Working bass players need a five-string electric bass guitar for rehearsal, stage and studio. They play for hours with it on a strap or on the knee, in rooms from 5 to 40 °C and damp or dry, with sweaty hands. They want easy reach to the highest notes, no hard edge under the forearm, low hum near lights and transformers, and bass and treble controls within reach. A technician must be able to correct the neck's bow in either direction after stringing.

The maker is an electric guitar factory. Its wood routers have three axes, and there is no labour for carving by hand.

| Need | Target or limit |
|---|---|
| Yearly volume | 6,000 |
| Fits a common bass bag | 1,250 × 360 mm at most |
| Mass | 5 kg at most |
| Strings, sold in sets with one ball end | 864 mm scale; 3.3, 2.7, 2.2, 1.7 and 1.1 mm; 190 N each, always on |
| Range | two octaves a string, in semitones |
| String spacing at the bridge | 15 mm or more |
| Neck width at the nut | 50 mm at most |
| String height at the 12th fret | can be set to 2.5 mm |
| Length correction for each string | 12 mm or more |
| Tuning | 2 mm of string or less per turn of the key; holds when released |
| Bass and treble | 10 dB up and down |
| Battery, if any | sold everywhere; 200 h of playing; no drain unplugged |
| Cable | 6.35 mm plug, 40 N to push in or pull out |
| Factory cost | €350 at most |

The designer's answer:

**What 950 newtons does**

Five strings at 190 N pull 950 N between head and bridge for the instrument's whole life. The load tries to fold the neck forward, lift the bridge's rear edge and unwind the tuners. Fingers and cable add little to that.

**A neck that comes off**

A neck running through the whole body would avoid a joint. It needs a blank over 1.1 m long, though, and a fault in either half scraps both. At €350 I choose a separate maple neck in a 20 mm deep pocket, with six 4 × 40 wood screws through brass ferrules. The screws hold 18 mm in the maple.

The strings pass about 24 mm above the middle of the pocket's end wall, so the joint sees 950 × 0.024 = 23 N m. The screws stand 22, 54 and 86 mm from that wall. Shared in proportion, the farthest pair takes about 90 N each; such a screw pulls out of maple only at some 2 kN.

**Head and string path**

A headless layout would be shorter, but it needs strings made for it and the brief's sets have one ball end. The tuners therefore go on the head. A flat head level with the neck's face would waste less maple, but the strings reach the posts 9 to 10 mm above that face, about their height at the nut. They would hardly press on the nut. Leaning the head back 11° gives a break of 8 to 11°.

The nut is 44 mm wide, with gaps of about 6.5 mm between strings. At the bridge the pitch is 16.5 mm. The fingerboard widens to 66 mm and keeps at least 2 mm of wood outside the outer strings. Fret n lies 864 × 2^(−n/12) from the saddle line, and 24 frets give two octaves.

**Correcting the bow both ways**

A single rod in tension can only pull the neck back. I use an M5 rod with opposite threads at its ends, in two steel blocks welded to a 6 × 4 mm bar. One turn changes the length between the blocks by 2 × 0.8 = 1.6 mm, and the bar bows either way. A 4 mm hex key reaches the rod under a cover on the head.

Straightening the strung neck takes 2.8 N m. Split between two threads at a friction of 0.15, that is about 2.7 kN in the rod, 5.5 mm from the bar's middle: a couple of 15 N m. The bar alone would see 15,000 / 16 = 940 MPa, so the blocks are 40 mm long and pass the couple into the maple. About 3.5 mm of wood remains under the channel near the nut.

**Fine tuning that stays put**

A plain peg would move some 28 mm of string a turn and need about 0.9 N m from the fingers. A worm and a 20-tooth wheel bring this to 1.4 mm with the strings' thin ends, and about 1.7 mm if the full B string is wound on. The worm's lead angle is 4.9°, so it holds while flank friction stays above about 0.08.

The worst post torque is 190 N × 5.4 mm = 1.03 N m, or 146 N at the teeth. The worm is steel and the wheel brass. The housings are zinc castings in left and right versions, so that the string always presses the worm onto a closed end. Worm, wheel and post are common to all five.

**A bridge for any string set**

Each string has its own brass saddle, with 16 mm of lengthwise travel and two M3 screws for height. The ball ends bear on the base's rear wall. At the normal saddle positions the strings rise from it at 16 to 27° and lift it with about 350 N. Four wood screws stand 4.7 mm in front of that wall to keep the plate's bending lever short.

The plate still carries an estimated 21 to 23 MPa. That is about zinc's long-term creep strength, so a zinc base would have no margin unless its side rails helped. Zinc also creeps faster in a 40 °C room, and the strings never let go. I therefore have the base cast in brass, which yields only at about 80 MPa or more and hardly creeps at 40 °C. It weighs about 204 g, a quarter more than in zinc, at a price still to be worked out.

**A body shaped by its edge**

The body is mahogany; maple would weigh about a quarter more. The front falls away in curves that a three-axis router can cut, 10 to 15 mm along the bass edge where the forearm rests. A 5 mm round leaves no hard edge there. Two cutaways open the way to the top frets. The treble one ends at about the 22nd, so players have to try the last two; if the reach is poor, it must go deeper. The upper horn carries the strap button out to about the 12th fret.

The jack settles the thickness. At its place the front has dropped about 4 mm, and the edge rounds take 5 and 6 mm. A 42 mm body leaves nearly 27 mm for the jack's 25 mm flat seat; a 38 mm body would leave under 23.

**Sound and controls**

A single coil picks up hum. Each pickup has two coils connected against each other, on steel blades with a magnet between them. The blades are 74 mm long and the strings' centres spread less than 65 mm above them, so one pickup serves both positions.

Passive tone controls can only cut, so a powered circuit is needed. It runs on a 6LR61 battery in its own well. The jack's third contact completes the battery circuit only when a plug is in. Four knobs set volume, blend, bass and treble. Those for bass and treble stand 89 and 67 mm from the G string, within the playing hand's reach.

The model has the circuit's bare board, potentiometers and leads, but no amplifier, resistors or capacitors. These have to be worked out for 10 dB each way. They may draw 2.5 mA at most, if a battery of some 500 mAh is to last 200 h.

**How 6,000 a year are made**

- **Wood:** body, neck and fingerboard are routed, with round pocket corners and no undercuts. The head's face is cut with the neck on an angle plate.
- **Castings:** tuner housings and keys are zinc, the bridge base is brass cast by lost wax, all with draft. The base and housings are drilled afterwards, and the housings tapped.
- **Bar work:** posts, worms, wheels, saddles and knobs are turned.
- **Sheet:** jack plate, washers and pickup blades are blanked.
- **Mouldings:** nut, rod cover, pickup covers and bobbins.
- **Bought:** fret wire, potentiometers, jack, battery, screws, magnets and strings.

**Order of assembly**

1. Build and weld the truss rod, and bed it in the neck.
2. Glue on the fingerboard over two pins, then the head plate; add inlays, dots, frets and nut. Finish the neck.
3. Grease and close the tuners, and clamp them in the head.
4. Screw the neck into the body.
5. Lay the earth wire and screw the bridge over it.
6. Fit the potted pickups on their foam, then the circuit board, knobs and jack.
7. Fit battery, covers and strap buttons. String and set up.

**Check against the brief**

| Target | Verdict |
|---|---|
| Volume | processes chosen for 6,000 a year |
| Size | met: about 1,123 × 320 mm |
| Mass | met on estimates of 4.1 to 4.4 kg; weigh the first one and try its balance on strap and knee |
| Strings and 950 N | scale met; long-term load to be tested |
| Range | met: 24 frets |
| Spacing; nut width | met: 16.5 mm; 44 mm |
| String height | 2.3 to 2.4 mm with a straight neck; strung, to be tested |
| Length correction | met: 16 mm |
| Tuning | met: under 2 mm a turn, even with the full B string; holding with greased flanks to be tested |
| Bow correction | both directions provided; range to be tested with a stronger truss bar |
| Bass and treble | missed until the circuit's components are worked out; then to be tested |
| Battery | 6LR61, sold everywhere; no drain unplugged; 200 h missed until the circuit is worked out, then to be tested |
| Hum | to be tested |
| 5 to 40 °C, damp, sweat | open: the blackened screws at saddles, pickups and knobs can rust and need stainless steel; the neck's movement is to be tested |
| Plug | standard jack fits; 40 N gives about 57 MPa in its plate, which yields at 140 MPa or more |
| Cost | not costed, nor is what the brass bridge base adds; served by the bolted neck, zinc tuner castings, shared tuner parts, and one saddle and one pickup design |

I see two weak spots, and both stay open. The truss bar reaches an estimated 300 to 355 MPa at full torque, up to its 355 MPa yield, so it needs a weldable steel of higher yield before release. String pull may raise the strings to about 3 mm at the 12th fret until the saddles are lowered; their 1.5 mm of travel takes off 0.75 mm there. That would leave 2.25 mm against the 2.5 mm asked, but the rise has to be measured on a strung neck.

design.py (build123d, millimetres) builds the pieces and their assembly, and ends with product, the parts list, where each made piece names the folder of its shop programs. Its other words: bodies: what moves as one, the first standing still; joins: how the copies of a body hold; joints: a tree, each at 0 in the pose drawn; holds_by: the pair that keeps a setting, or hand, or load; couples: gears, screws, belts and cables; followers: pushed along until they touch; springs: their two ends; cables: drawn only; order: each copy with the way it comes from, and how far; show: about six seconds of the product at work; stands: false if it is held, hung or bolted down; in_place: wound, tied or threaded where it sits; yearly: how many are made in a year; spec: the ratings, loads, sizes and flows of such a product. Part 1 of 2:

FILE: design.py
"""Five-string electric bass: carved body, bolted neck, closed tuners, two pickups, active two-band tone circuit."""
import math

from build123d import *

# Pieces lie as on the bench: X to the treble side, Y from the saddle line to the head, Z out of the body's flat front.

# Strings
SCALE = 864
NOTES = "BEADG"
GAUGES = (3.3, 2.7, 2.2, 1.7, 1.1)
END_GAUGES, WRAP_SHORT = (1.5, 1.5, 1.4, 1.2, 1.1), 10  # the outer wraps stop this short of the post, so only a thin end is wound on it
WINDINGS, STRING_BEND = 3, 2.6  # turns on the post; half the length of the bend at wall, saddle and nut
STRING_PITCH = 16.5
BRIDGE_X = [STRING_PITCH * (i - 2) for i in range(5)]
NUT_X = (-17, -7.5, 1.5, 10, 18)
NUT_ACTION, SADDLE_ACTION = 0.4, 4.4  # string above the fret tops
STRING_PULL = 190  # newtons each

# Body
OUTLINE = [(0, 320), (-30, 319), (-46, 318.5), (-61, 329.5), (-74.5, 355), (-83.5, 386), (-87.5, 410), (-92.5, 423),
           (-100, 427), (-112, 421.5), (-123, 406), (-128.5, 386), (-130, 365), (-126.5, 337), (-118, 305),
           (-109, 276), (-103.5, 250), (-104, 222.5), (-111.5, 197), (-125, 169), (-141, 136.5), (-153.5, 103.5),
           (-160, 68.5), (-157.5, 36.5), (-144.5, 5.5), (-122, -19.5), (-91.5, -41), (-56, -57), (-21, -65.5), (17, -68.5),
           (55, -65.5), (90, -57), (119.5, -43), (141.5, -21), (156, 8.5), (159, 41), (155, 68.5), (142.5, 101),
           (124.5, 132.5), (108.5, 159), (103, 183.5), (107.5, 205.5), (119, 227.5), (125, 251), (123.5, 267), (118, 277),
           (110, 279.5), (102, 273.5), (93.5, 259.5), (78.5, 249.5), (58, 245), (42, 249.5), (32.5, 262), (29, 281), (27, 301), (17, 315)]
BODY_T, BACK_ROUND = 42, 6
FRONT_ROUND = 5
# Carved front: flat to this far from the centre line, then at each y a radius that falls to the bass and one to the treble side
FLAT = 45
ARCH = [(-75, 700, 1200), (15, 480, 1150), (105, 410, 700), (195, 270, 350), (285, 320, 500), (375, 500, 700), (465, 600, 800)]
SCOOPS = [(-60, 345, 112), (76, 260, 80)]  # in the cutaways: centre and half length
SCOOP_R, SCOOP_DEPTH = 45, 9
POCKET_DEPTH, POCKET_PLAY = 20, 0.15
NECK_SCREWS = [(x, y) for y in (226, 258, 290) for x in (-14, 14)]
FERRULE_D, FERRULE_H = 12, 4
CAVITY, CAVITY_FLOOR = (64, 100, 30), -9
WELL, WELL_AT, WELL_FLOOR = (62, 28, 5), (10, 96), -17.5
LEDGE, COVER_T, COVER_PLAY, FOIL_T = 9, 2, 0.3, 0.1
CONTROL_COVER_SCREWS = [(x, y) for x in (-36, 36) for y in (-26, 26)]
BATTERY_COVER_SCREWS = [(35.5, 0), (-35.5, 0)]
# Wire passages to the control cavity: mouth, far end, drill
PASSAGES = {"neck": ((44, 126, -15), (84, 92, -35), 6), "bridge": ((44, 41, -15), (74, 41, -30), 6),
            "earth": ((36, 8, 0), (78, 22, -30), 5), "battery": ((35, 90, -35), (77, 80, -21), 6)}
PILOT = {2.5: 1.8, 4: 2.8}  # for wood screws
PILOT_DEPTH = {"neck": 18.5, "bridge": 27, "button": 31, "pickup": 15, "cover": 13, "jack": 11.5, "tuner": 9, "rod cover": 9.5}
CLEAR = {2.5: 3, 4: 4.5}

# Neck and fingerboard
NECK_END, NUT_W, END_W = 204, 44, 66
NECK_FACE, HEEL_R = 2, 6.5
NECK_DEPTH, NECK_GAIN = 15, 3.5  # at the nut, and what it gains to the heel
HEAD_BLEND, HEEL_BLEND, BLEND_R, VOLUTE = 850, 375, 50, -16
BOARD_T, BOARD_R = 7, 430
CROWN = NECK_FACE + BOARD_T
FRET_Y = [SCALE * 2 ** (-n / 12) for n in range(25)]
FRET_W, FRET_H, FRET_BEVEL = 2.7, 1.2, 20
TANG_H, SLOT_DEPTH = 1.7, 2
TANG_W, BARB_W = 0.6, 0.95  # the tang fills its sawn slot, and its barbs bite into the slot's walls
MARKED = (3, 5, 7, 9, 12, 15, 17, 19, 21, 24)
MARK_Y = {n: (FRET_Y[n - 1] + FRET_Y[n]) / 2 for n in MARKED}
INLAY_T, INLAY_PLAY, INLAY_FLOOR = 1.5, 0.15, CROWN - 1.6
DOT_D, DOT_L, DOT_Z, DOT_PAIR = 2, 3, NECK_FACE + 2.7, 5  # two at each octave
PIN_D, PIN_L, PIN_DEPTH, PINS = 3, 6, 3, [(12, 840), (-24, 236)]  # set the fingerboard on the neck while its glue is wet
NUT_T, NUT_H = 5, 10.2

# Head: x and the distance along its face from the nut
HEAD_ANGLE, HEAD_T, PLATE_T = 11, 13, 1.5
HEAD_EDGES = [[(-NUT_W / 2, 0), (-23.5, 12), (-30.5, 22.5), (-43.5, 30.5)],
              [(-43.5, 30.5), (-36.5, 49), (-30.5, 75), (-28, 105), (-27.5, 154)],
              [(-27.5, 154), (-13, 157), (-1.5, 165), (12.5, 175), (25.5, 179)],
              [(25.5, 179), (26.5, 135), (28, 102), (32, 75), (37.5, 52), (43, 35)],
              [(43, 35), (32, 28), (24.5, 17.5), (NUT_W / 2, 0)]]
HEAD = Pos(0, SCALE + NUT_T, NECK_FACE) * Rot(-HEAD_ANGLE, 0, 0)
POSTS = [(-20.5, 48), (-10.5, 106.5), (9.5, 125), (16, 86.5), (21.5, 48)]
POST_TURNS = (36, 36, -36, 0, -36)
TUNER_HOLE = 14
ROD_COVER_W, ROD_COVER_L, ROD_COVER_T, ROD_COVER_SCREW = 25, 37, 1.5, 33.5

# Two-way truss rod
ROD_TOP, ROD_L, ROD_D, ROD_THREAD, ROD_PITCH, THREAD_L = 853, 600, 4.5, 5, 0.8, 40
BAR_W, BAR_T = 6, 4
BLOCK_A, BLOCK_L, BLOCK_TAPPED, BLOCK_INSET = 7, 40, 14, (18, 8)  # long, so that the blocks and not the bar bear on the wood
SLEEVE_L, SLEEVE_D, SLEEVE_SHRINK = 360, 6.9, 0.08  # fills the channel, so the rod can't rattle; ends well clear of the welds
SOCKET_L, SOCKET_SEAT, SOCKET_HEX, SOCKET_DEPTH = 18, 6, 4, 6  # for a 4 mm hex key, ISO 2936
BAR_TOP = NECK_FACE - 0.1  # a glue line under the fingerboard
ROD_Z = BAR_TOP - BAR_T - BLOCK_A / 2
BLOCK_Y = (ROD_TOP - BLOCK_INSET[0], ROD_TOP - ROD_L + BLOCK_INSET[1])  # outer ends
BAR_L = BLOCK_Y[0] - BLOCK_Y[1]
CHANNEL_W, CHANNEL_FLOOR, CHANNEL_Y = 7.4, ROD_Z - BLOCK_A / 2, (245, 894.5)
ACCESS_W, ACCESS_L, ACCESS_R = 14, 26, 3.5  # under the rod cover: the key swings more than a sixth of a turn
# The channel, its deeper end round the socket, and the key's room: ends, width, corner radius, floor
ROD_RECESSES = [(CHANNEL_Y, CHANNEL_W, ACCESS_R, CHANNEL_FLOOR), ((BLOCK_Y[0] + 3, CHANNEL_Y[1]), CHANNEL_W, ACCESS_R, CHANNEL_FLOOR - 0.3),
                ((CHANNEL_Y[1] - 20, CHANNEL_Y[1]), ACCESS_W, ACCESS_R, ROD_Z + 1)]
ROD_TORQUE = 2.8  # newton metres to draw the strung neck straight

# Tuner: origin on the back of the head, Z along the post, the worm on the side of the head's tip
MODULE, TEETH, WORM_D, LEAD, BACKLASH, WHEEL_W = 0.7, 20, 8.2, 2.21, 0.12, 6.5  # left-hand: anticlockwise tightens
HELIX = math.degrees(math.atan(LEAD / math.pi / WORM_D))
WHEEL_D = MODULE * TEETH / math.cos(math.radians(HELIX))
WORM_Y, WORM_Z = round((WHEEL_D + WORM_D) / 2, 1), -7.7
WORM_HALF, WORM_END, WORM_PIVOT, END_PLAY = 4, 28.5, 4, 0.2
CASE_D, CASE_H, CASE_BORE, CASE_FLOOR, CAP_D, CAP_T, CAP_TIGHT = 20, 15.4, 16, 4.2, 17, 1, 0.1
# Along the worm's tube: the string presses the worm's shoulder on the floor of the closed end, and the collar shuts the mouth
TUBE_D, TUBE_END, TUBE_FLOOR, TUBE_MOUTH, TUBE_TAPPED = 15, -8.5, -5.2, 12, 6.5
COLLAR_FOOT, COLLAR_AF, COLLAR_HEAD, COLLAR_RELIEF = 6.5, 13, 2, 1.5  # threaded like the bush
BARREL_D, BARREL_H, BUSH_THREAD, BARREL_TAPPED = 13.8, 9, 12, 6  # M12 x 1
EAR_Y, EAR_D, EAR_SINK = -14, 7.5, 3.7
SHAFT_D, SHAFT_FLATS, JOURNAL_D, JOURNAL_FLATS, RUN = 5, 4, 6, 4.6, 0.05
POST_D, POST_H, WAIST_D, WAIST_Z, WAIST_R, POST_SLOT, POST_SLOT_DEPTH = 9, 31.5, 7.5, 23.5, 18, 3.5, 5
POST_HOLE, POST_HOLE_DEPTH = 4, 12  # takes the end of the string
BUSH_AF, BUSH_H, BUSH_L, WASHER_D, WASHER_T = 15, 2.5, 11.5, 19.5, 1
STEM_D, KEY_AT, KEY_STEP, KEY_T, KEY_WASHER_T = 7, 22.5, 2, 4.6, 1
WAVE_T, WAVE_FREE = 0.5, 0.9  # the wave washer under the key, fitted and free
KEY_WIDTHS = (5, 5, 5.5, 6.5, 8, 10.5, 14, 19, 26, 32, 34.5, 33.5, 28)
KEY_L, KEY_SEAT = KEY_STEP * (len(KEY_WIDTHS) - 1), 21
KEY_SOCKET = WORM_END - KEY_AT  # the key is screwed hard onto the worm's end; the wave washer gives it an even drag
WORM_FLATS_L = KEY_SOCKET + 0.3
WHEEL_TOP = WORM_Z + WHEEL_W / 2

# Bridge
BASE_W, BASE_FRONT, BASE_BACK, BASE_T, WALL_T, WALL_H, RAIL_T, RAIL_H = 88, 16, -35, 4.5, 4.5, 14.5, 2.5, 8
SADDLE_D, SADDLE_L, GROOVE_DEPTH, GROOVE_R = 8, 16.3, 0.7, 1.75
SADDLE_SHIFT, LENGTH_SCREW_X, HEIGHT_SCREW_X = 2.3, 2.3, 5.9  # saddle from its string; screws from the saddle's middle
SADDLE_Y, SADDLE_TRAVEL = (-10, -9, -5, -2, 0), (-14, 2)
BRIDGE_SCREWS = [(x + SADDLE_SHIFT + STRING_PITCH / 2, BASE_BACK + WALL_T + 4.7) for x in BRIDGE_X[:-1]]  # close to the wall that the strings lift
ANCHOR_Z, ANCHOR_HOLE, WALL_HOLE, RAMP_L, HEIGHT_SCREW_L = 5.4, 4, 3.6, 6, 8
SPRING_D, SPRING_WIRE, SPRING_FREE, SPRING_COILS = 4.3, 0.4, 31, 16
BALL_D, BALL_L = 6, 4.4

# Pickups: origin under the cover
PICKUP_Y, PICKUP_L, PICKUP_W, PICKUP_R = (140.5, 52), 99, 37, 3
PICKUP_SCREW_X, NOTCH_R = 45.5, 3.3
PICKUP_H, PICKUP_PLAY, PICKUP_WALL, NOTCH_Z, SCREW_TUBE = 19, 0.5, 1.5, 14, 5.6
PICKUP_Z = (-11, -9)  # the tops lie 2 to 3 under the outer strings when these are held at the last fret
BLADE, BLADE_Y, MAGNET_H, SOLE_T, SOLE_TOP = (74, 3, 16), 8.25, 5, 1, 1.5
BOBBIN_L, BOBBIN_W, BOBBIN_H, BOBBIN_WALL, WINDING = 83, 16, 11, 1, 3
START_X, START_HOLE = 39.3, 1.4  # for the lead from the winding's start
LEAD_HOLE, LEAD_HOLE_D, SOLE_NOTCH = (40, -11), 4, SCREW_TUBE + 0.6
FOAM, FOAM_FITTED = (66, 28, 10), 7  # foam is drawn free, into what it presses on both sides

# Controls: origin of a potentiometer on its mounting face
CONTROLS = ("bass", "volume", "blend", "treble")
CONTROLS_AT, POT_DX, POT_DY = (99.5, 51), 21.7, 36
POTS = [(POT_DX, 0, 0), (0, POT_DY, 90), (-POT_DX, 0, 180), (0, -POT_DY, 270)]
KNOB_D, KNOB_H, KNOB_DOME, KNOB_Z = 20, 18, 4, (-1, 0, 1, 0)
KNOB_BORE_DEPTH, KNOB_RECESS, KNOB_RECESS_DEPTH, KNOB_SCREW_Z = 13, 13, 2.5, 7
POT_SHAFT, POT_FLAT, POT_BUSH, POT_BUSH_L, POT_H, POT_TURN = 6, 1.5, 7, 7, 10, 300  # 9 mm potentiometer, M7 x 0.75 bush
POT_PINS, POT_LUGS = [(-7.5, y) for y in (2.5, 0, -2.5)], [(0, -4.8), (0, 4.8)]
POT_HOLE, SPOT_D, SPOT_Z = 7.5, 16, -5
PCB, PCB_T = (58, 92, 27), 1.6
PCB_Z = CAVITY_FLOOR - POT_H - PCB_T
# Wire pads on the board: first pad and number, in a row along X
PADS, PAD_PITCH = {"neck": (-17, 27, 2), "battery": (-23, 17, 2), "bridge": (-23, -14, 2), "earth": (-16, -27, 1), "jack": (11, -21, 3)}, 3.7
BATTERY, SNAP_T, PAD = (48.5, 26.5, 17.5), 4, (40, 22, 8)  # IEC 6LR61, whose thinnest cell, 15.5, still squeezes the pad
JACK = Pos(146, -7, -22.5) * Rot(0, 0, -26) * Rot(0, 90, 0) * Rot(0, 0, 90)  # Z out of the edge
JACK_BORE, JACK_DEPTH, JACK_SEAT_W, JACK_PLATE, JACK_SCREW_X = 20, 46, 25, (42, 24, 1.5), 15.5
JACK_BUSH, JACK_L, JACK_WASHER_T = 9, 28, 0.5  # for a 6.35 mm plug 30.5 long, M9 x 0.75 bush
JACK_LUGS = [(-5, 0), (0, -5), (5, 0)]  # tip, ring, sleeve

# Strap buttons: Z out of the edge
BUTTON_D, BUTTON_H, BUTTON_FOOT, BUTTON_WAIST, FELT_D, FELT_T = 13, 9.5, 10, 7, 11, 1
BUTTONS = [Pos(-98.5, 426.8, -22) * Rot(0, 0, -12) * Rot(-90, 0, 0),
           Pos(0, -67.7, -29) * Rot(0, 0, -4) * Rot(90, 0, 0)]  # the one at the tail

UP = (Align.CENTER, Align.CENTER, Align.MIN)
DOWN = (Align.CENTER, Align.CENTER, Align.MAX)
FLIP = Rot(180, 0, 0)


def half_width(y):
    return (NUT_W + (END_W - NUT_W) * (SCALE - y) / (SCALE - NECK_END)) / 2


def fret_top(x):
    return CROWN + FRET_H - x * x / (2 * BOARD_R)


def saddle_z(i):
    return round(fret_top(BRIDGE_X[i]) + SADDLE_ACTION + GROOVE_DEPTH - SADDLE_D / 2, 1)


def spring_length(i):
    return SADDLE_Y[i] - SADDLE_D / 2 - BASE_BACK - WALL_T


def grown(size, by):
    """A rounded rectangle's sizes with a margin all round."""
    return size[0] + 2 * by, size[1] + 2 * by, size[2] + by


def bore(d, depth):
    """A blind hole down from each current location."""
    return Cylinder(d / 2, depth, align=DOWN, mode=Mode.SUBTRACT)


def turned(*points):
    """A solid of revolution about Z from (radius, z) corners."""
    with BuildPart() as part:
        with BuildSketch(Plane.XZ):
            Polygon(*points, align=None)
        revolve(axis=Axis.Z)
    return part.part


# Body

def neck_plan(end_y, radius, play=0):
    """The taper from the neck's end to end_y."""
    with BuildSketch() as plan:
        low, high = END_W / 2 + play, half_width(end_y) + play
        Polygon((-low, NECK_END - play), (low, NECK_END - play), (high, end_y), (-high, end_y), align=None)
        fillet(plan.vertices().group_by(Axis.Y)[0], radius + play)
    return plan.sketch


def body_plan():
    with BuildSketch() as plan:
        with BuildLine():
            Spline(*OUTLINE, periodic=True)
        make_face()
    return plan.sketch


def scoop(length):
    with BuildPart() as part:
        with BuildSketch():
            Ellipse(SCOOP_R, length)
            split(bisect_by=Plane.YZ)
        revolve(axis=Axis.Y)
    return part.part


def carved_blank():
    """The body's outer shape: outline, arched front, scoops and rounded edges."""
    with BuildPart() as blank:
        with BuildSketch(Plane.XY.offset(-BODY_T)):
            add(body_plan())
        extrude(amount=BODY_T + 2)
        for y, bass_r, treble_r in ARCH:
            arch = [Vector(x, -min(x + FLAT, 0) ** 2 / (2 * bass_r) - max(x - FLAT, 0) ** 2 / (2 * treble_r))
                    for x in range(-165, 166, 15)]
            with BuildSketch(Plane.XZ.offset(-y)):
                with BuildLine():
                    add(Edge.make_spline(arch, parameters=list(range(len(arch)))))
                    Polyline(arch[0], (arch[0].X, 10), (arch[-1].X, 10), arch[-1])
                make_face()
        loft(mode=Mode.SUBTRACT)
        fillet(blank.faces().sort_by(Axis.Z)[0].edges(), BACK_ROUND)
        for x, y, length in SCOOPS:
            add(Pos(x, y, SCOOP_R - SCOOP_DEPTH) * scoop(length), mode=Mode.SUBTRACT)
        side = blank.faces().filter_by(GeomType.EXTRUSION)[0]
        fillet([e for e in side.edges() if e.bounding_box().min.Z > BACK_ROUND + 1 - BODY_T], FRONT_ROUND)
    return blank.part


def make_body():
    with BuildPart() as body:
        add(carved_blank())
        with BuildSketch(Plane.XY.offset(-POCKET_DEPTH)):
            add(neck_plan(HEEL_BLEND - 45, HEEL_R, POCKET_PLAY))
        with BuildSketch(*[Plane(floor) for floor in PICKUP_FLOORS]):
            RectangleRounded(*grown((PICKUP_L, PICKUP_W, PICKUP_R), PICKUP_PLAY))
        extrude(amount=BODY_T, mode=Mode.SUBTRACT)
        with Locations(PICKUP_PILOTS):
            bore(PILOT[2.5], PILOT_DEPTH["pickup"])
        with Locations([(x, y, 1) for x, y in BRIDGE_SCREWS]):
            bore(PILOT[4], PILOT_DEPTH["bridge"] + 1)
        with Locations([Pos(0, 0, -CAVITY_FLOOR + SPOT_Z) * place for place in POT_PLACES]):
            Cylinder(SPOT_D / 2, 6, align=UP, mode=Mode.SUBTRACT)
            bore(POT_HOLE, 6)
        # Rear cavities, each with a ledge for its cover
        for at, size, floor, ledge in REAR_CAVITIES:
            for outline, z in ((size, floor), (grown(size, LEDGE), ledge - BODY_T)):
                with BuildSketch(Plane.XY.offset(z)):
                    with Locations(at):
                        RectangleRounded(*outline)
                extrude(amount=-BODY_T, mode=Mode.SUBTRACT)
        with Locations(COVER_SCREWS):
            bore(PILOT[2.5], PILOT_DEPTH["cover"])
        with Locations([Pos(x, y, -BODY_T) * FLIP for x, y in NECK_SCREWS]):
            bore(FERRULE_D, FERRULE_H)
            bore(CLEAR[4], BODY_T)
        for mouth, end, d in PASSAGES.values():
            way = Vector(end) - Vector(mouth)
            with Locations(Plane(mouth, z_dir=way) * Pos(0, 0, -d)):
                Cylinder(d / 2, way.length + d, align=UP, mode=Mode.SUBTRACT)
        with Locations(JACK):
            Box(70, JACK_SEAT_W, 10, align=UP, mode=Mode.SUBTRACT)
            bore(JACK_BORE, JACK_DEPTH)
            with Locations((-JACK_SCREW_X, 0), (JACK_SCREW_X, 0)):
                bore(PILOT[2.5], PILOT_DEPTH["jack"])
        with Locations([place * Pos(0, 0, 1) for place in BUTTONS]):
            bore(PILOT[4], PILOT_DEPTH["button"] + 1)
    return body.part


def rear_cover(size, screws):
    with BuildPart() as cover:
        with BuildSketch():
            RectangleRounded(*grown(size, LEDGE - COVER_PLAY))
        extrude(amount=-COVER_T)
        with Locations(screws):
            CounterSinkHole(CLEAR[2.5] / 2, 2.5, counter_sink_angle=90)
    return cover.part


def make_control_cover():
    return rear_cover(CAVITY, CONTROL_COVER_SCREWS)


def make_cover_foil():
    with BuildPart() as foil:
        with BuildSketch():
            RectangleRounded(*grown(CAVITY, LEDGE - COVER_PLAY))
            with Locations(CONTROL_COVER_SCREWS):
                Circle(CLEAR[2.5] / 2, mode=Mode.SUBTRACT)
        extrude(amount=-FOIL_T)
    return foil.part


def make_battery_cover():
    return rear_cover(WELL, BATTERY_COVER_SCREWS)


def make_ferrule():
    with BuildPart() as ferrule:
        Cylinder(FERRULE_D / 2 - 0.1, FERRULE_H, align=DOWN)
        chamfer(ferrule.edges().sort_by(Axis.Z)[-1], 0.4)
        CounterSinkHole(CLEAR[4] / 2, 4, counter_sink_angle=90)
    return ferrule.part


BUTTON_PROFILE = [(BUTTON_FOOT / 2, 0), (BUTTON_FOOT / 2, 1.5), (BUTTON_WAIST / 2, 4.5), (BUTTON_WAIST / 2, 6.5),
                  (BUTTON_D / 2, 7.5), (BUTTON_D / 2, BUTTON_H - 0.8), (BUTTON_D / 2 - 0.8, BUTTON_H)]


def make_strap_button():
    with BuildPart() as button:
        add(turned((0, 0), *BUTTON_PROFILE, (0, BUTTON_H)))
        with Locations((0, 0, BUTTON_H)):
            CounterSinkHole(CLEAR[4] / 2, 4, counter_sink_angle=90)
    return button.part


def make_felt_washer():
    return ring(CLEAR[4], FELT_D, FELT_T)


def make_jack_plate():
    with BuildPart() as plate:
        with BuildSketch():
            RectangleRounded(*JACK_PLATE[:2], 6)
            Circle(JACK_BUSH / 2 + 0.25, mode=Mode.SUBTRACT)
        extrude(amount=JACK_PLATE[2])
        with Locations([(x, 0, JACK_PLATE[2]) for x in (-JACK_SCREW_X, JACK_SCREW_X)]):
            CounterSinkHole(CLEAR[2.5] / 2, 2.5, counter_sink_angle=90)
    return plate.part


# Neck

def head_plan(squeeze=1):
    """The head's outline on its face, or squeezed along Y as the router sees it."""
    with BuildSketch() as plan:
        with BuildLine():
            for edge in HEAD_EDGES:
                Spline(*[(x, s * squeeze) for x, s in edge])
            Line((NUT_W / 2, 0), (-NUT_W / 2, 0))
        make_face()
    return plan.sketch


def neck_outline():
    with BuildSketch() as plan:
        add(neck_plan(SCALE, HEEL_R))
        with Locations((0, SCALE + NUT_T / 2)):
            Rectangle(NUT_W, NUT_T)
        with Locations((0, SCALE + NUT_T)):
            add(head_plan(math.cos(math.radians(HEAD_ANGLE))))
    return plan.sketch

def neck_carve():
    """What is carved from the neck's back: all but an oval shaft that flares into heel and head."""
    stations = range(HEEL_BLEND - 55, HEAD_BLEND + 51, 20)
    with BuildPart() as waste:
        with Locations((0, stations[0] + 1)):
            Box(120, stations[-1] - stations[0] - 2, 80, align=(Align.CENTER, Align.MIN, Align.CENTER))
        for y in stations:
            heel, head = (max(run, 0) ** 2 / (2 * BLEND_R) for run in (HEEL_BLEND - y, y - HEAD_BLEND))
            depth = NECK_DEPTH + NECK_GAIN * (SCALE - y) / (SCALE - HEEL_BLEND)
            with BuildSketch(Plane.XZ.offset(-y)):
                with Locations((0, NECK_FACE + 2)):
                    Ellipse(half_width(y) + 0.8 + heel + 2 * head, depth + 2 + heel + head)
        loft(mode=Mode.SUBTRACT)
    return waste.part


def neck_blank():
    """The neck's outer shape."""
    tip, under_tip = ((HEAD * Pos(0, 190, z)).position for z in (0, -HEAD_T))
    volute_y = under_tip.Y - (VOLUTE - under_tip.Z) / math.tan(math.radians(HEAD_ANGLE))
    with BuildPart() as blank:
        with BuildSketch(Plane.YZ):
            Polygon((NECK_END - 1, NECK_FACE), (NECK_END - 1, -POCKET_DEPTH), (HEEL_BLEND + 100, -POCKET_DEPTH), (volute_y, VOLUTE),
                    (under_tip.Y, under_tip.Z), (tip.Y, tip.Z), (SCALE + NUT_T, NECK_FACE), align=None)
        extrude(amount=50, both=True)
        with BuildSketch():
            add(neck_outline())
        extrude(amount=60, both=True, mode=Mode.INTERSECT)
        add(neck_carve(), mode=Mode.SUBTRACT)
    return blank.part


def make_neck():
    with BuildPart() as neck:
        add(neck_blank())
        for (y0, y1), width, radius, floor in ROD_RECESSES:
            with BuildSketch(Plane.XY.offset(floor)):
                with Locations((0, (y0 + y1) / 2)):
                    RectangleRounded(width, y1 - y0, radius)
            extrude(amount=12, mode=Mode.SUBTRACT)
        with Locations([(x, y, NECK_FACE) for x, y in PINS]):
            bore(PIN_D, PIN_DEPTH + 0.5)
        with Locations([Pos(x, y, -POCKET_DEPTH) * FLIP for x, y in NECK_SCREWS]):
            bore(PILOT[4], PILOT_DEPTH["neck"])
        with Locations(TUNERS):
            Cylinder(TUNER_HOLE / 2, HEAD_T, align=UP, mode=Mode.SUBTRACT)
            with Locations(Pos(0, EAR_Y) * FLIP):
                bore(PILOT[2.5], PILOT_DEPTH["tuner"])
        with Locations(HEAD * Pos(0, ROD_COVER_SCREW)):
            bore(PILOT[2.5], PILOT_DEPTH["rod cover"])
    return neck.part


def head_plate_plan():
    with BuildSketch() as plan:
        add(head_plan())
        with Locations(POSTS):
            Circle(TUNER_HOLE / 2, mode=Mode.SUBTRACT)
        RectangleRounded(ACCESS_W, 2 * ACCESS_L, ACCESS_R, mode=Mode.SUBTRACT)
        with Locations((0, ROD_COVER_SCREW)):
            Circle(CLEAR[2.5] / 2, mode=Mode.SUBTRACT)
    return plan.sketch


def make_head_plate():
    with BuildPart() as plate:
        extrude(head_plate_plan(), PLATE_T, dir=(0, 0, 1))
    return plate.part


def make_rod_cover():
    with BuildPart() as cover:
        with BuildSketch() as plan:
            with BuildLine():
                Line((-ROD_COVER_W / 2, 0), (ROD_COVER_W / 2, 0))
                RadiusArc((ROD_COVER_W / 2, 0), (0, ROD_COVER_L + 4), -70)
                RadiusArc((0, ROD_COVER_L + 4), (-ROD_COVER_W / 2, 0), -70)
            make_face()
            fillet(plan.vertices().sort_by(Axis.Y)[-1], 4)
            fillet(plan.vertices().group_by(Axis.Y)[0], 1)
        extrude(amount=ROD_COVER_T)
        with Locations((0, ROD_COVER_SCREW, ROD_COVER_T)):
            CounterSinkHole(CLEAR[2.5] / 2, 2.5, counter_sink_angle=90)
    return cover.part


def inlay_plan(octave=False, play=0):
    """A bar with a spear head toward each end and a dot between; at the octave it is longer and crossed."""
    reach, edge = (18 if octave else 14.7), 0.6 + play
    with BuildSketch() as plan:
        SlotCenterToCenter(2 * reach - 1.2, 2 * edge)
        Circle(1.6 + play)
        with BuildSketch(mode=Mode.PRIVATE) as spear:
            Polygon((-5, 0), (0, -1.8), (2.2, 0), (0, 1.8), align=None)
            offset(amount=edge)
        with PolarLocations(reach - 5.4, 2):
            add(spear.sketch)
        if octave:
            SlotCenterToCenter(10.5, 2 * edge, rotation=90)
            with PolarLocations(3.6, 4):
                Circle(1.3 + play)
    return plan.sketch


def make_inlay(octave=False):
    with BuildPart() as inlay:
        extrude(inlay_plan(octave), INLAY_T, dir=(0, 0, 1))
    return inlay.part


def make_pin():
    with BuildPart() as pin:
        Cylinder(PIN_D / 2, PIN_L, align=UP)
        chamfer(pin.edges().filter_by(GeomType.CIRCLE), 0.3)
    return pin.part


def make_side_dot():
    with BuildPart() as dot:
        Cylinder(DOT_D / 2, DOT_L, align=DOWN)
    return dot.part


def make_fingerboard():
    with BuildPart() as board:
        with BuildSketch(Plane.XY.offset(NECK_FACE)):
            add(neck_plan(SCALE, 2))
        extrude(amount=BOARD_T + 1)
        with BuildSketch(Plane.XZ):
            with Locations((0, CROWN - BOARD_R)):
                Circle(BOARD_R)
        extrude(amount=-SCALE - 1, mode=Mode.INTERSECT)
        with BuildSketch([Plane.XZ.offset(-y) for y in FRET_Y[1:]]):
            with Locations((0, CROWN - BOARD_R)):
                Circle(BOARD_R + 1)
                Circle(BOARD_R - SLOT_DEPTH, mode=Mode.SUBTRACT)
        extrude(amount=TANG_W / 2, both=True, mode=Mode.SUBTRACT)
        with BuildSketch(Plane.XY.offset(INLAY_FLOOR)):
            for n, y in MARK_Y.items():
                add(Pos(0, y) * inlay_plan(n == 12, INLAY_PLAY))
        extrude(amount=3, mode=Mode.SUBTRACT)
        with Locations([place * Pos(0, 0, 1) for place in DOTS]):
            bore(DOT_D + 0.05, DOT_L + 1)
        with Locations([Pos(x, y, NECK_FACE) * FLIP for x, y in PINS]):
            bore(PIN_D + 0.1, PIN_DEPTH)
    return board.part


def fret_section():
    """Fret wire across: the crown stands on y = 0, the tang hangs below. Its barbs are left off."""
    with BuildSketch() as section:
        with BuildLine():
            ThreePointArc((FRET_W / 2, 0), (0, FRET_H), (-FRET_W / 2, 0))
            Line((-FRET_W / 2, 0), (FRET_W / 2, 0))
        make_face()
        Rectangle(TANG_W, TANG_H, align=(Align.CENTER, Align.MAX))
    return section.sketch


def fret_length(n):
    """At the foot of the crown; the bevelled ends bring the tang out to the board's edge."""
    return round(2 * half_width(FRET_Y[n]) - 2 * TANG_H * math.tan(math.radians(FRET_BEVEL)), 1)


def make_fret(n):
    half_angle = math.degrees(fret_length(n) / 2 / BOARD_R)
    centre = Axis((0, 0, -BOARD_R), (0, 1, 0))
    with BuildPart() as fret:
        with BuildSketch(Plane.YZ):
            add(fret_section())
        revolve(axis=centre, revolution_arc=half_angle + 1)
        end = Face.make_rect(20, 20, Plane.YZ.rotated((0, -FRET_BEVEL, 0))).rotate(centre, half_angle)
        split(bisect_by=Plane(end), keep=Keep.BOTTOM)
        mirror(about=Plane.YZ)
    return fret.part


def make_nut():
    with BuildPart() as nut:
        with BuildSketch():
            Rectangle(NUT_W, NUT_T)
        extrude(amount=NUT_H + 1, taper=0.6)
        with BuildSketch(Plane.XZ):
            with Locations((0, NUT_H - BOARD_R)):
                Circle(BOARD_R)
        extrude(amount=NUT_T, both=True, mode=Mode.INTERSECT)
        fillet(nut.faces().sort_by(Axis.Z)[-1].edges().sort_by(Axis.Y)[-1], 2)
        for x, gauge in zip(NUT_X, GAUGES):  # the slots fall toward the head, so the string leaves from the front edge
            with BuildSketch(Plane(Pos(x, -NUT_T / 2, fret_top(x) + NUT_ACTION - NECK_FACE) * Rot(90 - HEAD_ANGLE / 2, 0, 0))):
                with Locations((0, 4)):
                    SlotOverall(8, gauge + 0.1, rotation=90)
            extrude(amount=2 * NUT_T, both=True, mode=Mode.SUBTRACT)
        with BuildSketch():  # cored from below
            with GridLocations(NUT_W / 2 - 1, 0, 2, 1):
                SlotOverall(NUT_W / 2 - 3, 2)
        extrude(amount=5.5, taper=1, mode=Mode.SUBTRACT)
    return nut.part


def make_truss_rod():
    with BuildPart() as rod:
        Cylinder(ROD_D / 2, ROD_L, align=DOWN)
        with Locations((0, 0, 0), (0, 0, THREAD_L - ROD_L)):  # M5, left-hand at the socket, right-hand at the heel: clockwise bows the neck back
            Cylinder(ROD_THREAD / 2, THREAD_L, align=DOWN)
    return rod.part


def make_truss_bar():
    with BuildPart() as bar:
        Box(BAR_W, BAR_L, BAR_T, align=DOWN)
    return bar.part


def make_truss_block():
    with BuildPart() as block:
        Box(BLOCK_A, BLOCK_A, BLOCK_L, align=DOWN)
        Hole(ROD_THREAD / 2)
        with Locations((0, 0, -BLOCK_TAPPED)):
            bore(ROD_THREAD + 0.2, BLOCK_L)
    return block.part


def make_truss_socket():
    with BuildPart() as socket:
        Cylinder(BLOCK_A / 2, SOCKET_L, align=UP)
        with Locations(FLIP):
            bore(ROD_THREAD + 0.1, SOCKET_SEAT)
        with Locations((0, 0, SOCKET_L)):
            bore(SOCKET_HEX, SOCKET_DEPTH + 1.5)
        with BuildSketch(Plane.XY.offset(SOCKET_L)):
            RegularPolygon(SOCKET_HEX / 2 + 0.03, 6, major_radius=False)
        extrude(amount=-SOCKET_DEPTH, mode=Mode.SUBTRACT)
    return socket.part


# Tuner

def tube(side):
    """The worm's axis, Z toward the key: side is 1 on the right of the head and -1 on the left."""
    return Pos(0, WORM_Y, WORM_Z) * Rot(0, 90 * side, 0) * Rot(0, 0, -90)


def worm_room():
    return turned((0, TUBE_FLOOR), (WORM_TIP + 0.25, TUBE_FLOOR), (BUSH_THREAD / 2 - 0.75, TUBE_MOUTH), (0, TUBE_MOUTH))


def housing_casting(side):
    """The housing before it is bored."""
    with BuildPart() as housing:
        with BuildSketch(Plane.XY.offset(WORM_Z)):
            Circle(CASE_D / 2)
            with Locations((0, EAR_Y + 4)):
                SlotCenterToCenter(8, EAR_D, rotation=90)
        extrude(amount=-WORM_Z, taper=1.5)
        with BuildSketch(Plane.XY.offset(WORM_Z)):
            Circle(CASE_D / 2)
        extrude(amount=-CASE_H - WORM_Z, taper=1.5)
        Cone(BARREL_D / 2, BARREL_D / 2 - 0.12, BARREL_H, align=UP)
        with Locations(tube(side) * Pos(0, 0, TUBE_END)):
            Cylinder(TUBE_D / 2, TUBE_MOUTH - TUBE_END, align=UP)
        add(tube(side) * worm_room(), mode=Mode.SUBTRACT)
        with Locations((0, 0, -CASE_FLOOR)):
            Cone(CASE_BORE / 2 + 0.2, CASE_BORE / 2, CASE_H - CASE_FLOOR, align=DOWN, mode=Mode.SUBTRACT)
        Cone(BUSH_THREAD / 2 - 0.62, BUSH_THREAD / 2 - 0.5, BARREL_H, align=UP, mode=Mode.SUBTRACT)
        with Locations(Pos(0, EAR_Y, WORM_Z) * FLIP):
            add(turned((0, 0), (2.6, 0), (2.5, -EAR_SINK), (1.5, -EAR_SINK - 1), (1.4, WORM_Z), (0, WORM_Z)), mode=Mode.SUBTRACT)
    return housing.part


def make_tuner_housing(side):
    with BuildPart() as housing:
        add(housing_casting(side))
        Hole(JOURNAL_D / 2)
        with Locations(Pos(0, 0, -CASE_H) * FLIP):
            bore(CAP_D, CAP_T)
            Cone(CAP_D / 2, CAP_D / 2 + 0.2, 0.2, align=DOWN, mode=Mode.SUBTRACT)
        with Locations((0, 0, BARREL_H)):
            bore(BUSH_THREAD, BARREL_TAPPED)
        with Locations(tube(side) * Pos(0, 0, TUBE_MOUTH)):
            bore(BUSH_THREAD, TUBE_TAPPED)
            bore(BUSH_THREAD - 1, TUBE_TAPPED + 1.5)
            Hole(WORM_PIVOT / 2)
    return housing.part


def make_tuner_cap():
    with BuildPart() as cap:
        Cylinder((CAP_D + CAP_TIGHT) / 2, CAP_T, align=UP)
    return cap.part


WORM_TIP, WORM_ROOT = WORM_D / 2 + MODULE, WORM_D / 2 - 1.25 * MODULE
WORM_NECK, WORM_SHOULDER = WORM_ROOT - 0.1, COLLAR_FOOT - END_PLAY
WORM_PROFILE = [((WORM_PIVOT - RUN) / 2, TUBE_END), ((WORM_PIVOT - RUN) / 2, TUBE_FLOOR), (WORM_NECK, TUBE_FLOOR), (WORM_NECK, -WORM_HALF),
                (WORM_TIP, -WORM_HALF), (WORM_TIP, WORM_HALF), (WORM_NECK, WORM_HALF + 1), (WORM_NECK, WORM_SHOULDER),
                ((SHAFT_D - RUN) / 2, WORM_SHOULDER), ((SHAFT_D - RUN) / 2, WORM_END)]


def worm_gap(radius):
    """Half the width of the thread's groove at that radius."""
    return LEAD / 4 + (radius - WORM_D / 2) * math.tan(math.radians(20))


def make_worm():
    with BuildPart() as groove:
        with BuildSketch(Plane.XZ):
            Polygon(*[(r, side * worm_gap(r)) for r, side in ((WORM_ROOT, -1), (WORM_TIP + 0.2, -1), (WORM_TIP + 0.2, 1), (WORM_ROOT, 1))], align=None)
        sweep(path=Edge.make_helix(LEAD, LEAD, WORM_D / 2, lefthand=True), is_frenet=True)
    with BuildPart() as worm:
        add(turned((0, WORM_PROFILE[0][1]), *WORM_PROFILE, (0, WORM_END)))
        for turn in range(-3, 3):
            add(Pos(0, 0, turn * LEAD) * groove.part, mode=Mode.SUBTRACT)
        with Locations((0, 0, WORM_END)):
            bore(2.5, 6.5)
            bore(2.05, 8)
            with GridLocations(0, SHAFT_FLATS + 2, 1, 2):
                Box(SHAFT_D, 2, WORM_FLATS_L, align=DOWN, mode=Mode.SUBTRACT)
    return worm.part


COLLAR_END = KEY_AT - KEY_WASHER_T - WAVE_T


def make_worm_collar():
    with BuildPart() as collar:
        with BuildSketch(Plane.XY.offset(TUBE_MOUTH)):
            RegularPolygon(COLLAR_AF / 2, 6, major_radius=False)
        extrude(amount=COLLAR_HEAD)
        add(turned((0, COLLAR_FOOT), (BUSH_THREAD / 2 - 0.6, COLLAR_FOOT), (BUSH_THREAD / 2, COLLAR_FOOT + 0.6),
                   (BUSH_THREAD / 2, TUBE_MOUTH - COLLAR_RELIEF), (BUSH_NECK / 2, TUBE_MOUTH - COLLAR_RELIEF), (BUSH_NECK / 2, TUBE_MOUTH),
                   (STEM_D / 2, TUBE_MOUTH), (STEM_D / 2, COLLAR_END), (0, COLLAR_END)))
        Hole(SHAFT_D / 2)
    return collar.part


def make_tuner_key():
    with BuildPart() as key:
        for i, width in enumerate(KEY_WIDTHS):
            with BuildSketch(Plane.XY.offset(i * KEY_STEP)):
                Ellipse(width / 2, KEY_T / 2)
        loft()
        Cylinder(STEM_D / 2, KEY_L, align=UP)
        with BuildSketch():
            Circle(SHAFT_D / 2 + 0.08)
            Rectangle(2 * SHAFT_D, SHAFT_FLATS + 0.16, mode=Mode.INTERSECT)
        extrude(amount=KEY_SOCKET, taper=0.5, mode=Mode.SUBTRACT)
        add(turned((0, KEY_SOCKET), (1.35, KEY_SOCKET), (1.55, KEY_SEAT), (2.35, KEY_SEAT), (2.4, KEY_L), (0, KEY_L)), mode=Mode.SUBTRACT)
    return key.part


WHEEL_HOLE = (JOURNAL_D, JOURNAL_FLATS + 0.05, 1)


def make_worm_wheel():
    pitch_r, pressure = WHEEL_D / 2, math.radians(20)
    base_r, tip_r, root_r = pitch_r * math.cos(pressure), pitch_r + MODULE, pitch_r - 1.25 * MODULE

    def flank(radius, side, tooth):
        roll = math.acos(min(base_r / radius, 1))
        half = math.pi / 2 / TEETH - BACKLASH / WHEEL_D + math.tan(pressure) - pressure - math.tan(roll) + roll
        return Vector(radius, 0).rotate(Axis.Z, tooth * 360 / TEETH + side * math.degrees(half))

    twist = -math.degrees(WHEEL_W * math.tan(math.radians(HELIX)) / pitch_r)
    with BuildSketch() as teeth:
        with BuildLine():
            for n in range(TEETH):
                for side in (-1, 1):
                    Line(flank(root_r, side, n), flank(base_r, side, n))
                    ThreePointArc(*[flank(r, side, n) for r in (base_r, pitch_r, tip_r)])
                Line(flank(tip_r, -1, n), flank(tip_r, 1, n))
                Line(flank(root_r, 1, n), flank(root_r, -1, n + 1))
        make_face()
    with BuildPart() as wheel:
        start = Pos(0, 0, -WHEEL_W / 2) * Rot(0, 0, -twist / 2) * teeth.face()
        add(Solid.extrude_linear_with_rotation(start, (0, 0, 0), (0, 0, WHEEL_W), twist))
        with BuildSketch():
            RectangleRounded(*WHEEL_HOLE)
        extrude(amount=WHEEL_W, both=True, mode=Mode.SUBTRACT)
    return wheel.part


POST_FOOT = WHEEL_TOP - WHEEL_W + 0.3


def make_post():
    with BuildPart() as post:
        Cylinder(POST_D / 2, POST_H, align=UP)
        chamfer(post.edges().sort_by(Axis.Z)[-1], 0.5)
        Cylinder((JOURNAL_D - RUN) / 2, -POST_FOOT, align=DOWN)
        with BuildSketch(Plane.XZ):
            with Locations((WAIST_D / 2 + WAIST_R, WAIST_Z)):
                Circle(WAIST_R)
        revolve(axis=Axis.Z, mode=Mode.SUBTRACT)
        with Locations((0, 0, POST_H)):
            Box(POST_SLOT, POST_D + 1, POST_SLOT_DEPTH, align=DOWN, mode=Mode.SUBTRACT)
            bore(POST_HOLE, POST_HOLE_DEPTH)
        with Locations(Pos(0, 0, POST_FOOT) * FLIP):
            bore(3, 6.5)
            bore(2.5, 8)
            with GridLocations(0, JOURNAL_FLATS + 2, 1, 2):
                Box(JOURNAL_D, 2, WHEEL_TOP - POST_FOOT, align=DOWN, mode=Mode.SUBTRACT)
    return post.part


BUSH_BORE, BUSH_NECK, BUSH_NECK_L = POST_D + 0.1, 10.7, 2


def make_tuner_bush():
    with BuildPart() as bush:
        with BuildSketch():
            RegularPolygon(BUSH_AF / 2, 6, major_radius=False)
        extrude(amount=BUSH_H)
        Cone(BUSH_AF / 2 - 0.5 + BUSH_H * 1.5, BUSH_AF / 2 - 0.5, BUSH_H, align=UP, mode=Mode.INTERSECT)
        add(turned((0, 0), (BUSH_NECK / 2, 0), (BUSH_NECK / 2, -BUSH_NECK_L), (BUSH_THREAD / 2, -BUSH_NECK_L),
                   (BUSH_THREAD / 2, 0.6 - BUSH_L), (BUSH_THREAD / 2 - 0.6, -BUSH_L), (0, -BUSH_L)))
        Hole(BUSH_BORE / 2)
    return bush.part


def make_tuner_washer():
    return ring(BUSH_THREAD + 0.2, WASHER_D, WASHER_T)


# Bridge

def bridge_casting():
    with BuildPart() as base:
        with BuildSketch():
            with Locations((SADDLE_SHIFT, (BASE_FRONT + BASE_BACK) / 2)):
                RectangleRounded(BASE_W + 0.6, BASE_FRONT - BASE_BACK, 2.5)
        extrude(amount=WALL_H, taper=1)
        with BuildSketch(Plane.YZ):  # the rails fall from the rear wall
            Polygon((BASE_BACK + WALL_T, WALL_H), (BASE_BACK + WALL_T + 6, RAIL_H), (BASE_FRONT - 6, RAIL_H), (BASE_FRONT, BASE_T),
                    (BASE_FRONT + 1, WALL_H), align=None)
        extrude(amount=BASE_W, both=True, mode=Mode.SUBTRACT)
        with BuildSketch(Plane.XY.offset(BASE_T)):
            with Locations((SADDLE_SHIFT, BASE_BACK + WALL_T)):
                RectangleRounded(BASE_W - 2 * RAIL_T - 0.4, 60, 1, align=(Align.CENTER, Align.MIN))
        room = extrude(amount=WALL_H, taper=-1.5, mode=Mode.PRIVATE)
        add(room.fillet(0.5, room.edges().group_by(Axis.Z)[0]), mode=Mode.SUBTRACT)
        with BuildSketch([Plane.YZ.offset(x) for x in BRIDGE_X]):  # each string rises from its hole along a ramp
            wall = BASE_BACK + WALL_T
            Polygon((wall, BASE_T + 1), (wall, ANCHOR_Z - ANCHOR_HOLE / 2 - 0.2), (wall + RAMP_L, BASE_T), (wall + RAMP_L, BASE_T + 1), align=None)
        extrude(amount=ANCHOR_HOLE / 2 + 0.2, both=True, mode=Mode.SUBTRACT)
        with Locations([(x, y, BASE_T) for x, y in BRIDGE_SCREWS]):
            CounterSinkHole(CLEAR[4] / 2, 4, counter_sink_angle=90)
    return base.part


WALL_HOLES = {ANCHOR_HOLE: [(x, ANCHOR_Z) for x in BRIDGE_X],
              WALL_HOLE: [(x + SADDLE_SHIFT + LENGTH_SCREW_X, saddle_z(i)) for i, x in enumerate(BRIDGE_X)]}


def make_bridge_base():
    with BuildPart() as base:
        add(bridge_casting())
        for d, holes in WALL_HOLES.items():
            with Locations([Pos(x, BASE_BACK, z) * Rot(90, 0, 0) for x, z in holes]):
                bore(d, WALL_T + 0.5)
    return base.part

def make_saddle():
    """A barrel along Z; on the bridge its X points down."""
    with BuildPart() as saddle:
        Cylinder(SADDLE_D / 2, SADDLE_L)
        chamfer(saddle.edges().sort_by(Axis.Z)[-1], 0.3)
        with Locations((0, 0, -SADDLE_SHIFT)):
            Torus(SADDLE_D / 2 - GROOVE_DEPTH + GROOVE_R, GROOVE_R, mode=Mode.SUBTRACT)
        with Locations([Pos(0, 0, z) * Rot(0, 90, 0) for z in (-HEIGHT_SCREW_X, HEIGHT_SCREW_X)] + [Pos(0, 0, LENGTH_SCREW_X) * Rot(90, 0, 0)]):
            Hole(1.5)
    return saddle.part


def make_saddle_spring(i):
    return ring(SPRING_D - 2 * SPRING_WIRE, SPRING_D, spring_length(i))


# Pickup

def pickup_shape(inset):
    """The cover's outside, or with an inset the room inside it."""
    with BuildPart() as shape:
        with BuildSketch():
            RectangleRounded(*grown((PICKUP_L, PICKUP_W, PICKUP_R), -inset))
        extrude(amount=PICKUP_H - inset, taper=0.7)
        if not inset:
            fillet(shape.edges().group_by(Axis.Z)[-1], 1)
        with BuildSketch(Plane.XY.offset(NOTCH_Z - inset * 4 / 3)):
            with GridLocations(2 * PICKUP_SCREW_X + 10, 0, 2, 1):
                SlotCenterToCenter(10, 2 * (NOTCH_R + inset) - 0.2)
        extrude(amount=PICKUP_H, taper=-1, mode=Mode.SUBTRACT)
        if inset:  # a tube keeps the resin from each height screw
            with BuildSketch():
                with GridLocations(2 * PICKUP_SCREW_X + 10, 0, 2, 1):
                    SlotCenterToCenter(10, SCREW_TUBE)
            extrude(amount=NOTCH_Z, taper=-0.7, mode=Mode.SUBTRACT)
    return shape.part


def make_pickup_cover():
    with BuildPart() as cover:
        add(pickup_shape(0))
        add(pickup_shape(PICKUP_WALL), mode=Mode.SUBTRACT)
        with Locations([(x, 0, NOTCH_Z) for x in (-PICKUP_SCREW_X, PICKUP_SCREW_X)]):
            add(turned((0, 0), (2.5, 0), (1.55, -0.95), (1.4, -NOTCH_Z), (0, -NOTCH_Z)), mode=Mode.SUBTRACT)
    return cover.part


SOLE = grown((PICKUP_L, PICKUP_W, PICKUP_R), -PICKUP_WALL - 0.2)


def make_pickup_sole():
    with BuildPart() as sole:
        with BuildSketch() as plan:
            Rectangle(*SOLE[:2])
            with GridLocations(2 * PICKUP_SCREW_X, 0, 2, 1):
                Rectangle(SOLE_NOTCH, SOLE_NOTCH, mode=Mode.SUBTRACT)
            fillet(plan.vertices(), SOLE[2])
            with Locations(LEAD_HOLE):
                Circle(LEAD_HOLE_D / 2, mode=Mode.SUBTRACT)
        extrude(amount=SOLE_T)
    return sole.part


def make_blade():
    with BuildPart() as blade:
        with BuildSketch(Plane.XZ):
            RectangleRounded(BLADE[0], BLADE[2], BLADE[1] / 2, align=(Align.CENTER, Align.MIN))
        extrude(amount=BLADE[1] / 2, both=True)
    return blade.part


BOBBIN_CORE = (BLADE[0] + 2.4, BLADE[1] + 2.4, 1.2)


def make_bobbin():
    with BuildPart() as bobbin:
        with BuildSketch():
            RectangleRounded(BOBBIN_L, BOBBIN_W, 5)
        extrude(amount=BOBBIN_H)
        with BuildSketch(Plane.YZ):  # winding room, drafted for the slides
            edge, root = BOBBIN_W / 2, BOBBIN_WALL + 0.12
            Polygon((-edge, BOBBIN_WALL), (0, root), (edge, BOBBIN_WALL), (edge, BOBBIN_H - BOBBIN_WALL), (0, BOBBIN_H - root),
                    (-edge, BOBBIN_H - BOBBIN_WALL), align=None)
        extrude(amount=BOBBIN_L, both=True, mode=Mode.SUBTRACT)
        with BuildSketch():
            RectangleRounded(*BOBBIN_CORE)
        extrude(amount=BOBBIN_H)
        with BuildSketch():
            Rectangle(BLADE[0] + 0.7, BLADE[1] + 0.45)
        extrude(amount=BOBBIN_H, taper=0.55, mode=Mode.SUBTRACT)
        with Locations([(x, 0, 2 * BOBBIN_WALL) for x in (-START_X, START_X)]):
            bore(START_HOLE, 2 * BOBBIN_WALL)
    return bobbin.part


def make_coil():
    with BuildPart() as coil:
        with BuildSketch(Plane.XY.offset(BOBBIN_WALL + 0.15)):
            RectangleRounded(*grown(BOBBIN_CORE, WINDING))
            RectangleRounded(*BOBBIN_CORE, mode=Mode.SUBTRACT)
        extrude(amount=BOBBIN_H - 2 * BOBBIN_WALL - 0.3)
    return coil.part


def make_magnet():
    with BuildPart() as magnet:
        Box(BLADE[0] - 4, 2 * BLADE_Y - BLADE[1], MAGNET_H, align=UP)
    return magnet.part


def make_potting():
    """Resin fills what coils, blades and magnet leave of the cover, up to the sole."""
    with BuildPart() as resin:
        add(pickup_shape(PICKUP_WALL))
        split(bisect_by=Plane.XY.offset(SOLE_TOP))
        add(Pos(0, 0, SOLE_TOP) * make_magnet(), mode=Mode.SUBTRACT)
        with Locations([(0, y, SOLE_TOP) for y in (-BLADE_Y, BLADE_Y)]):
            Box(*BLADE, align=UP, mode=Mode.SUBTRACT)
            with Locations((0, 0, MAGNET_H)):
                Box(BLADE[0] + 1, BLADE[1] + 1, BOBBIN_H, align=UP, mode=Mode.SUBTRACT)
                add([make_bobbin(), make_coil()], mode=Mode.SUBTRACT)
    return resin.part


def make_foam(size):
    with BuildPart() as foam:
        with BuildSketch():
            RectangleRounded(*size[:2], 3)
        extrude(amount=-size[2])
    return foam.part


# Controls

def make_knob():
    with BuildPart() as knob:
        with BuildSketch(Plane.XZ):
            with BuildLine():
                Polyline((0, KNOB_H), (0, 0), (KNOB_D / 2, 0), (KNOB_D / 2, KNOB_H - KNOB_DOME), (KNOB_D / 2 - 1, KNOB_H - KNOB_DOME))
                TangentArc((0, KNOB_H), (KNOB_D / 2 - 1, KNOB_H - KNOB_DOME), tangent=(1, 0))
            make_face()
        revolve(axis=Axis.Z)
        with Locations(FLIP):
            bore(KNOB_RECESS, KNOB_RECESS_DEPTH)
            bore(POT_SHAFT + 0.1, KNOB_BORE_DEPTH)
        with Locations(Pos(0, -KNOB_D / 2, KNOB_SCREW_Z) * Rot(90, 0, 0)):
            bore(4, KNOB_D / 2)
    return knob.part


def make_preamp_board():
    with BuildPart() as board:
        with BuildSketch():
            RectangleRounded(*PCB)
            with Locations([Pos(x, y) * Rot(0, 0, turn) for x, y, turn in POTS]):
                with Locations(POT_PINS):
                    Circle(0.5, mode=Mode.SUBTRACT)
                with Locations(POT_LUGS):
                    SlotOverall(1.8, 1.1, mode=Mode.SUBTRACT)
        extrude(amount=PCB_T)
    return board.part


# Bought parts

def ring(inner, outer, height):
    with BuildPart() as part:
        Cylinder(outer / 2, height, align=UP)
        Hole(inner / 2)
    return part.part


def hex_nut(d, flats, height):
    with BuildPart() as nut:
        with BuildSketch():
            RegularPolygon(flats / 2, 6, major_radius=False)
            Circle(d / 2, mode=Mode.SUBTRACT)
        extrude(amount=height)
    return nut.part


def screw(d, profile, key=0):
    """From its turned profile, top first; with a hex socket for that key, or else a cross recess."""
    with BuildPart() as part:
        add(turned((0, profile[0][1]), *profile, (0, profile[-1][1])))
        with BuildSketch(Plane.XY.offset(profile[0][1])):
            if key:
                RegularPolygon(key / 2, 6, major_radius=False)
            else:
                Rectangle(d, d / 4)
                Rectangle(d / 4, d)
        extrude(amount=-0.4 * d, mode=Mode.SUBTRACT)
    return part.part


def wood_screw(d, length):
    return screw(d, [(d, 0), (d / 2, -d / 2), (d / 2, 1.2 * d - length), (0.1, -length)])


def pan_screw(length):
    return screw(3, [(1.6, 2.4), (2.5, 1.8), (2.8, 1), (2.8, 0), (1.5, 0), (1.5, -length)])


def cap_screw(d, length, head, key):
    return screw(d, [(head / 2, d), (head / 2, 0), (d / 2, 0), (d / 2, -length)], key)


def set_screw(d, length):
    return screw(d, [(d / 2, 0), (d / 2, 0.12 * d - length), (0.38 * d, -length)], key=d / 2)


def make_pot():
    with BuildPart() as pot:
        with Locations((-1.5, 0)):
            Box(13, 10, POT_H, align=DOWN)
        with BuildSketch(Plane.XY.offset(-POT_H)):
            with Locations(POT_PINS):
                Circle(0.4)
            with Locations(POT_LUGS):
                Rectangle(1.2, 0.4)
        extrude(amount=-3)
        add(ring(POT_SHAFT + 0.05, POT_BUSH, POT_BUSH_L))
    return pot.part


def make_pot_shaft():
    with BuildPart() as shaft:
        Cylinder(POT_SHAFT / 2, 20, align=UP)
        with Locations((0, -POT_FLAT, 10)):
            Box(POT_SHAFT, 2, 10, align=(Align.CENTER, Align.MAX, Align.MIN), mode=Mode.SUBTRACT)
    return shaft.part


def make_jack():
    with BuildPart() as jack:
        Cylinder(8, JACK_L, align=DOWN)
        Cylinder(JACK_BUSH / 2, 4.5, align=UP)
        with Locations([(x, y, -JACK_L) for x, y in JACK_LUGS]):
            Box(2.5, 0.6, 5, align=DOWN)
        with Locations((0, 0, 4.5)):
            Hole(6.4 / 2, JACK_L + 3.5)
    return jack.part


def make_battery():
    with BuildPart() as battery:
        with BuildSketch(Plane.YZ):
            RectangleRounded(*BATTERY[1:], 2.5)
        extrude(amount=2 - BATTERY[0])
        with BuildSketch(Plane.YZ):
            with GridLocations(12.7, 0, 2, 1):
                Circle(3.5)
        extrude(amount=2)
    return battery.part


def make_battery_snap():
    with BuildPart() as snap:
        with BuildSketch(Plane.YZ.offset(0.5)):
            SlotOverall(25, 13)
        extrude(amount=SNAP_T)
        add(make_battery(), mode=Mode.SUBTRACT)
    return snap.part


# Places

TUNERS = [HEAD * Pos(x, s, -HEAD_T) for x, s in POSTS]
SIDES = [1 if x > 0 else -1 for x, s in POSTS]
WORMS = [place * tube(side) for place, side in zip(TUNERS, SIDES)]
SPINDLES = [place * Rot(0, 0, turn) for place, turn in zip(TUNERS, POST_TURNS)]
SLOT_ENTRY = [360 * WINDINGS + 55 - side * turn for side, turn in zip(SIDES, POST_TURNS)]  # degrees wound where a string leaves the waist
HEAD_FACE = HEAD_T + PLATE_T
ROD = Pos(0, ROD_TOP, ROD_Z) * Rot(-90, 0, 0)
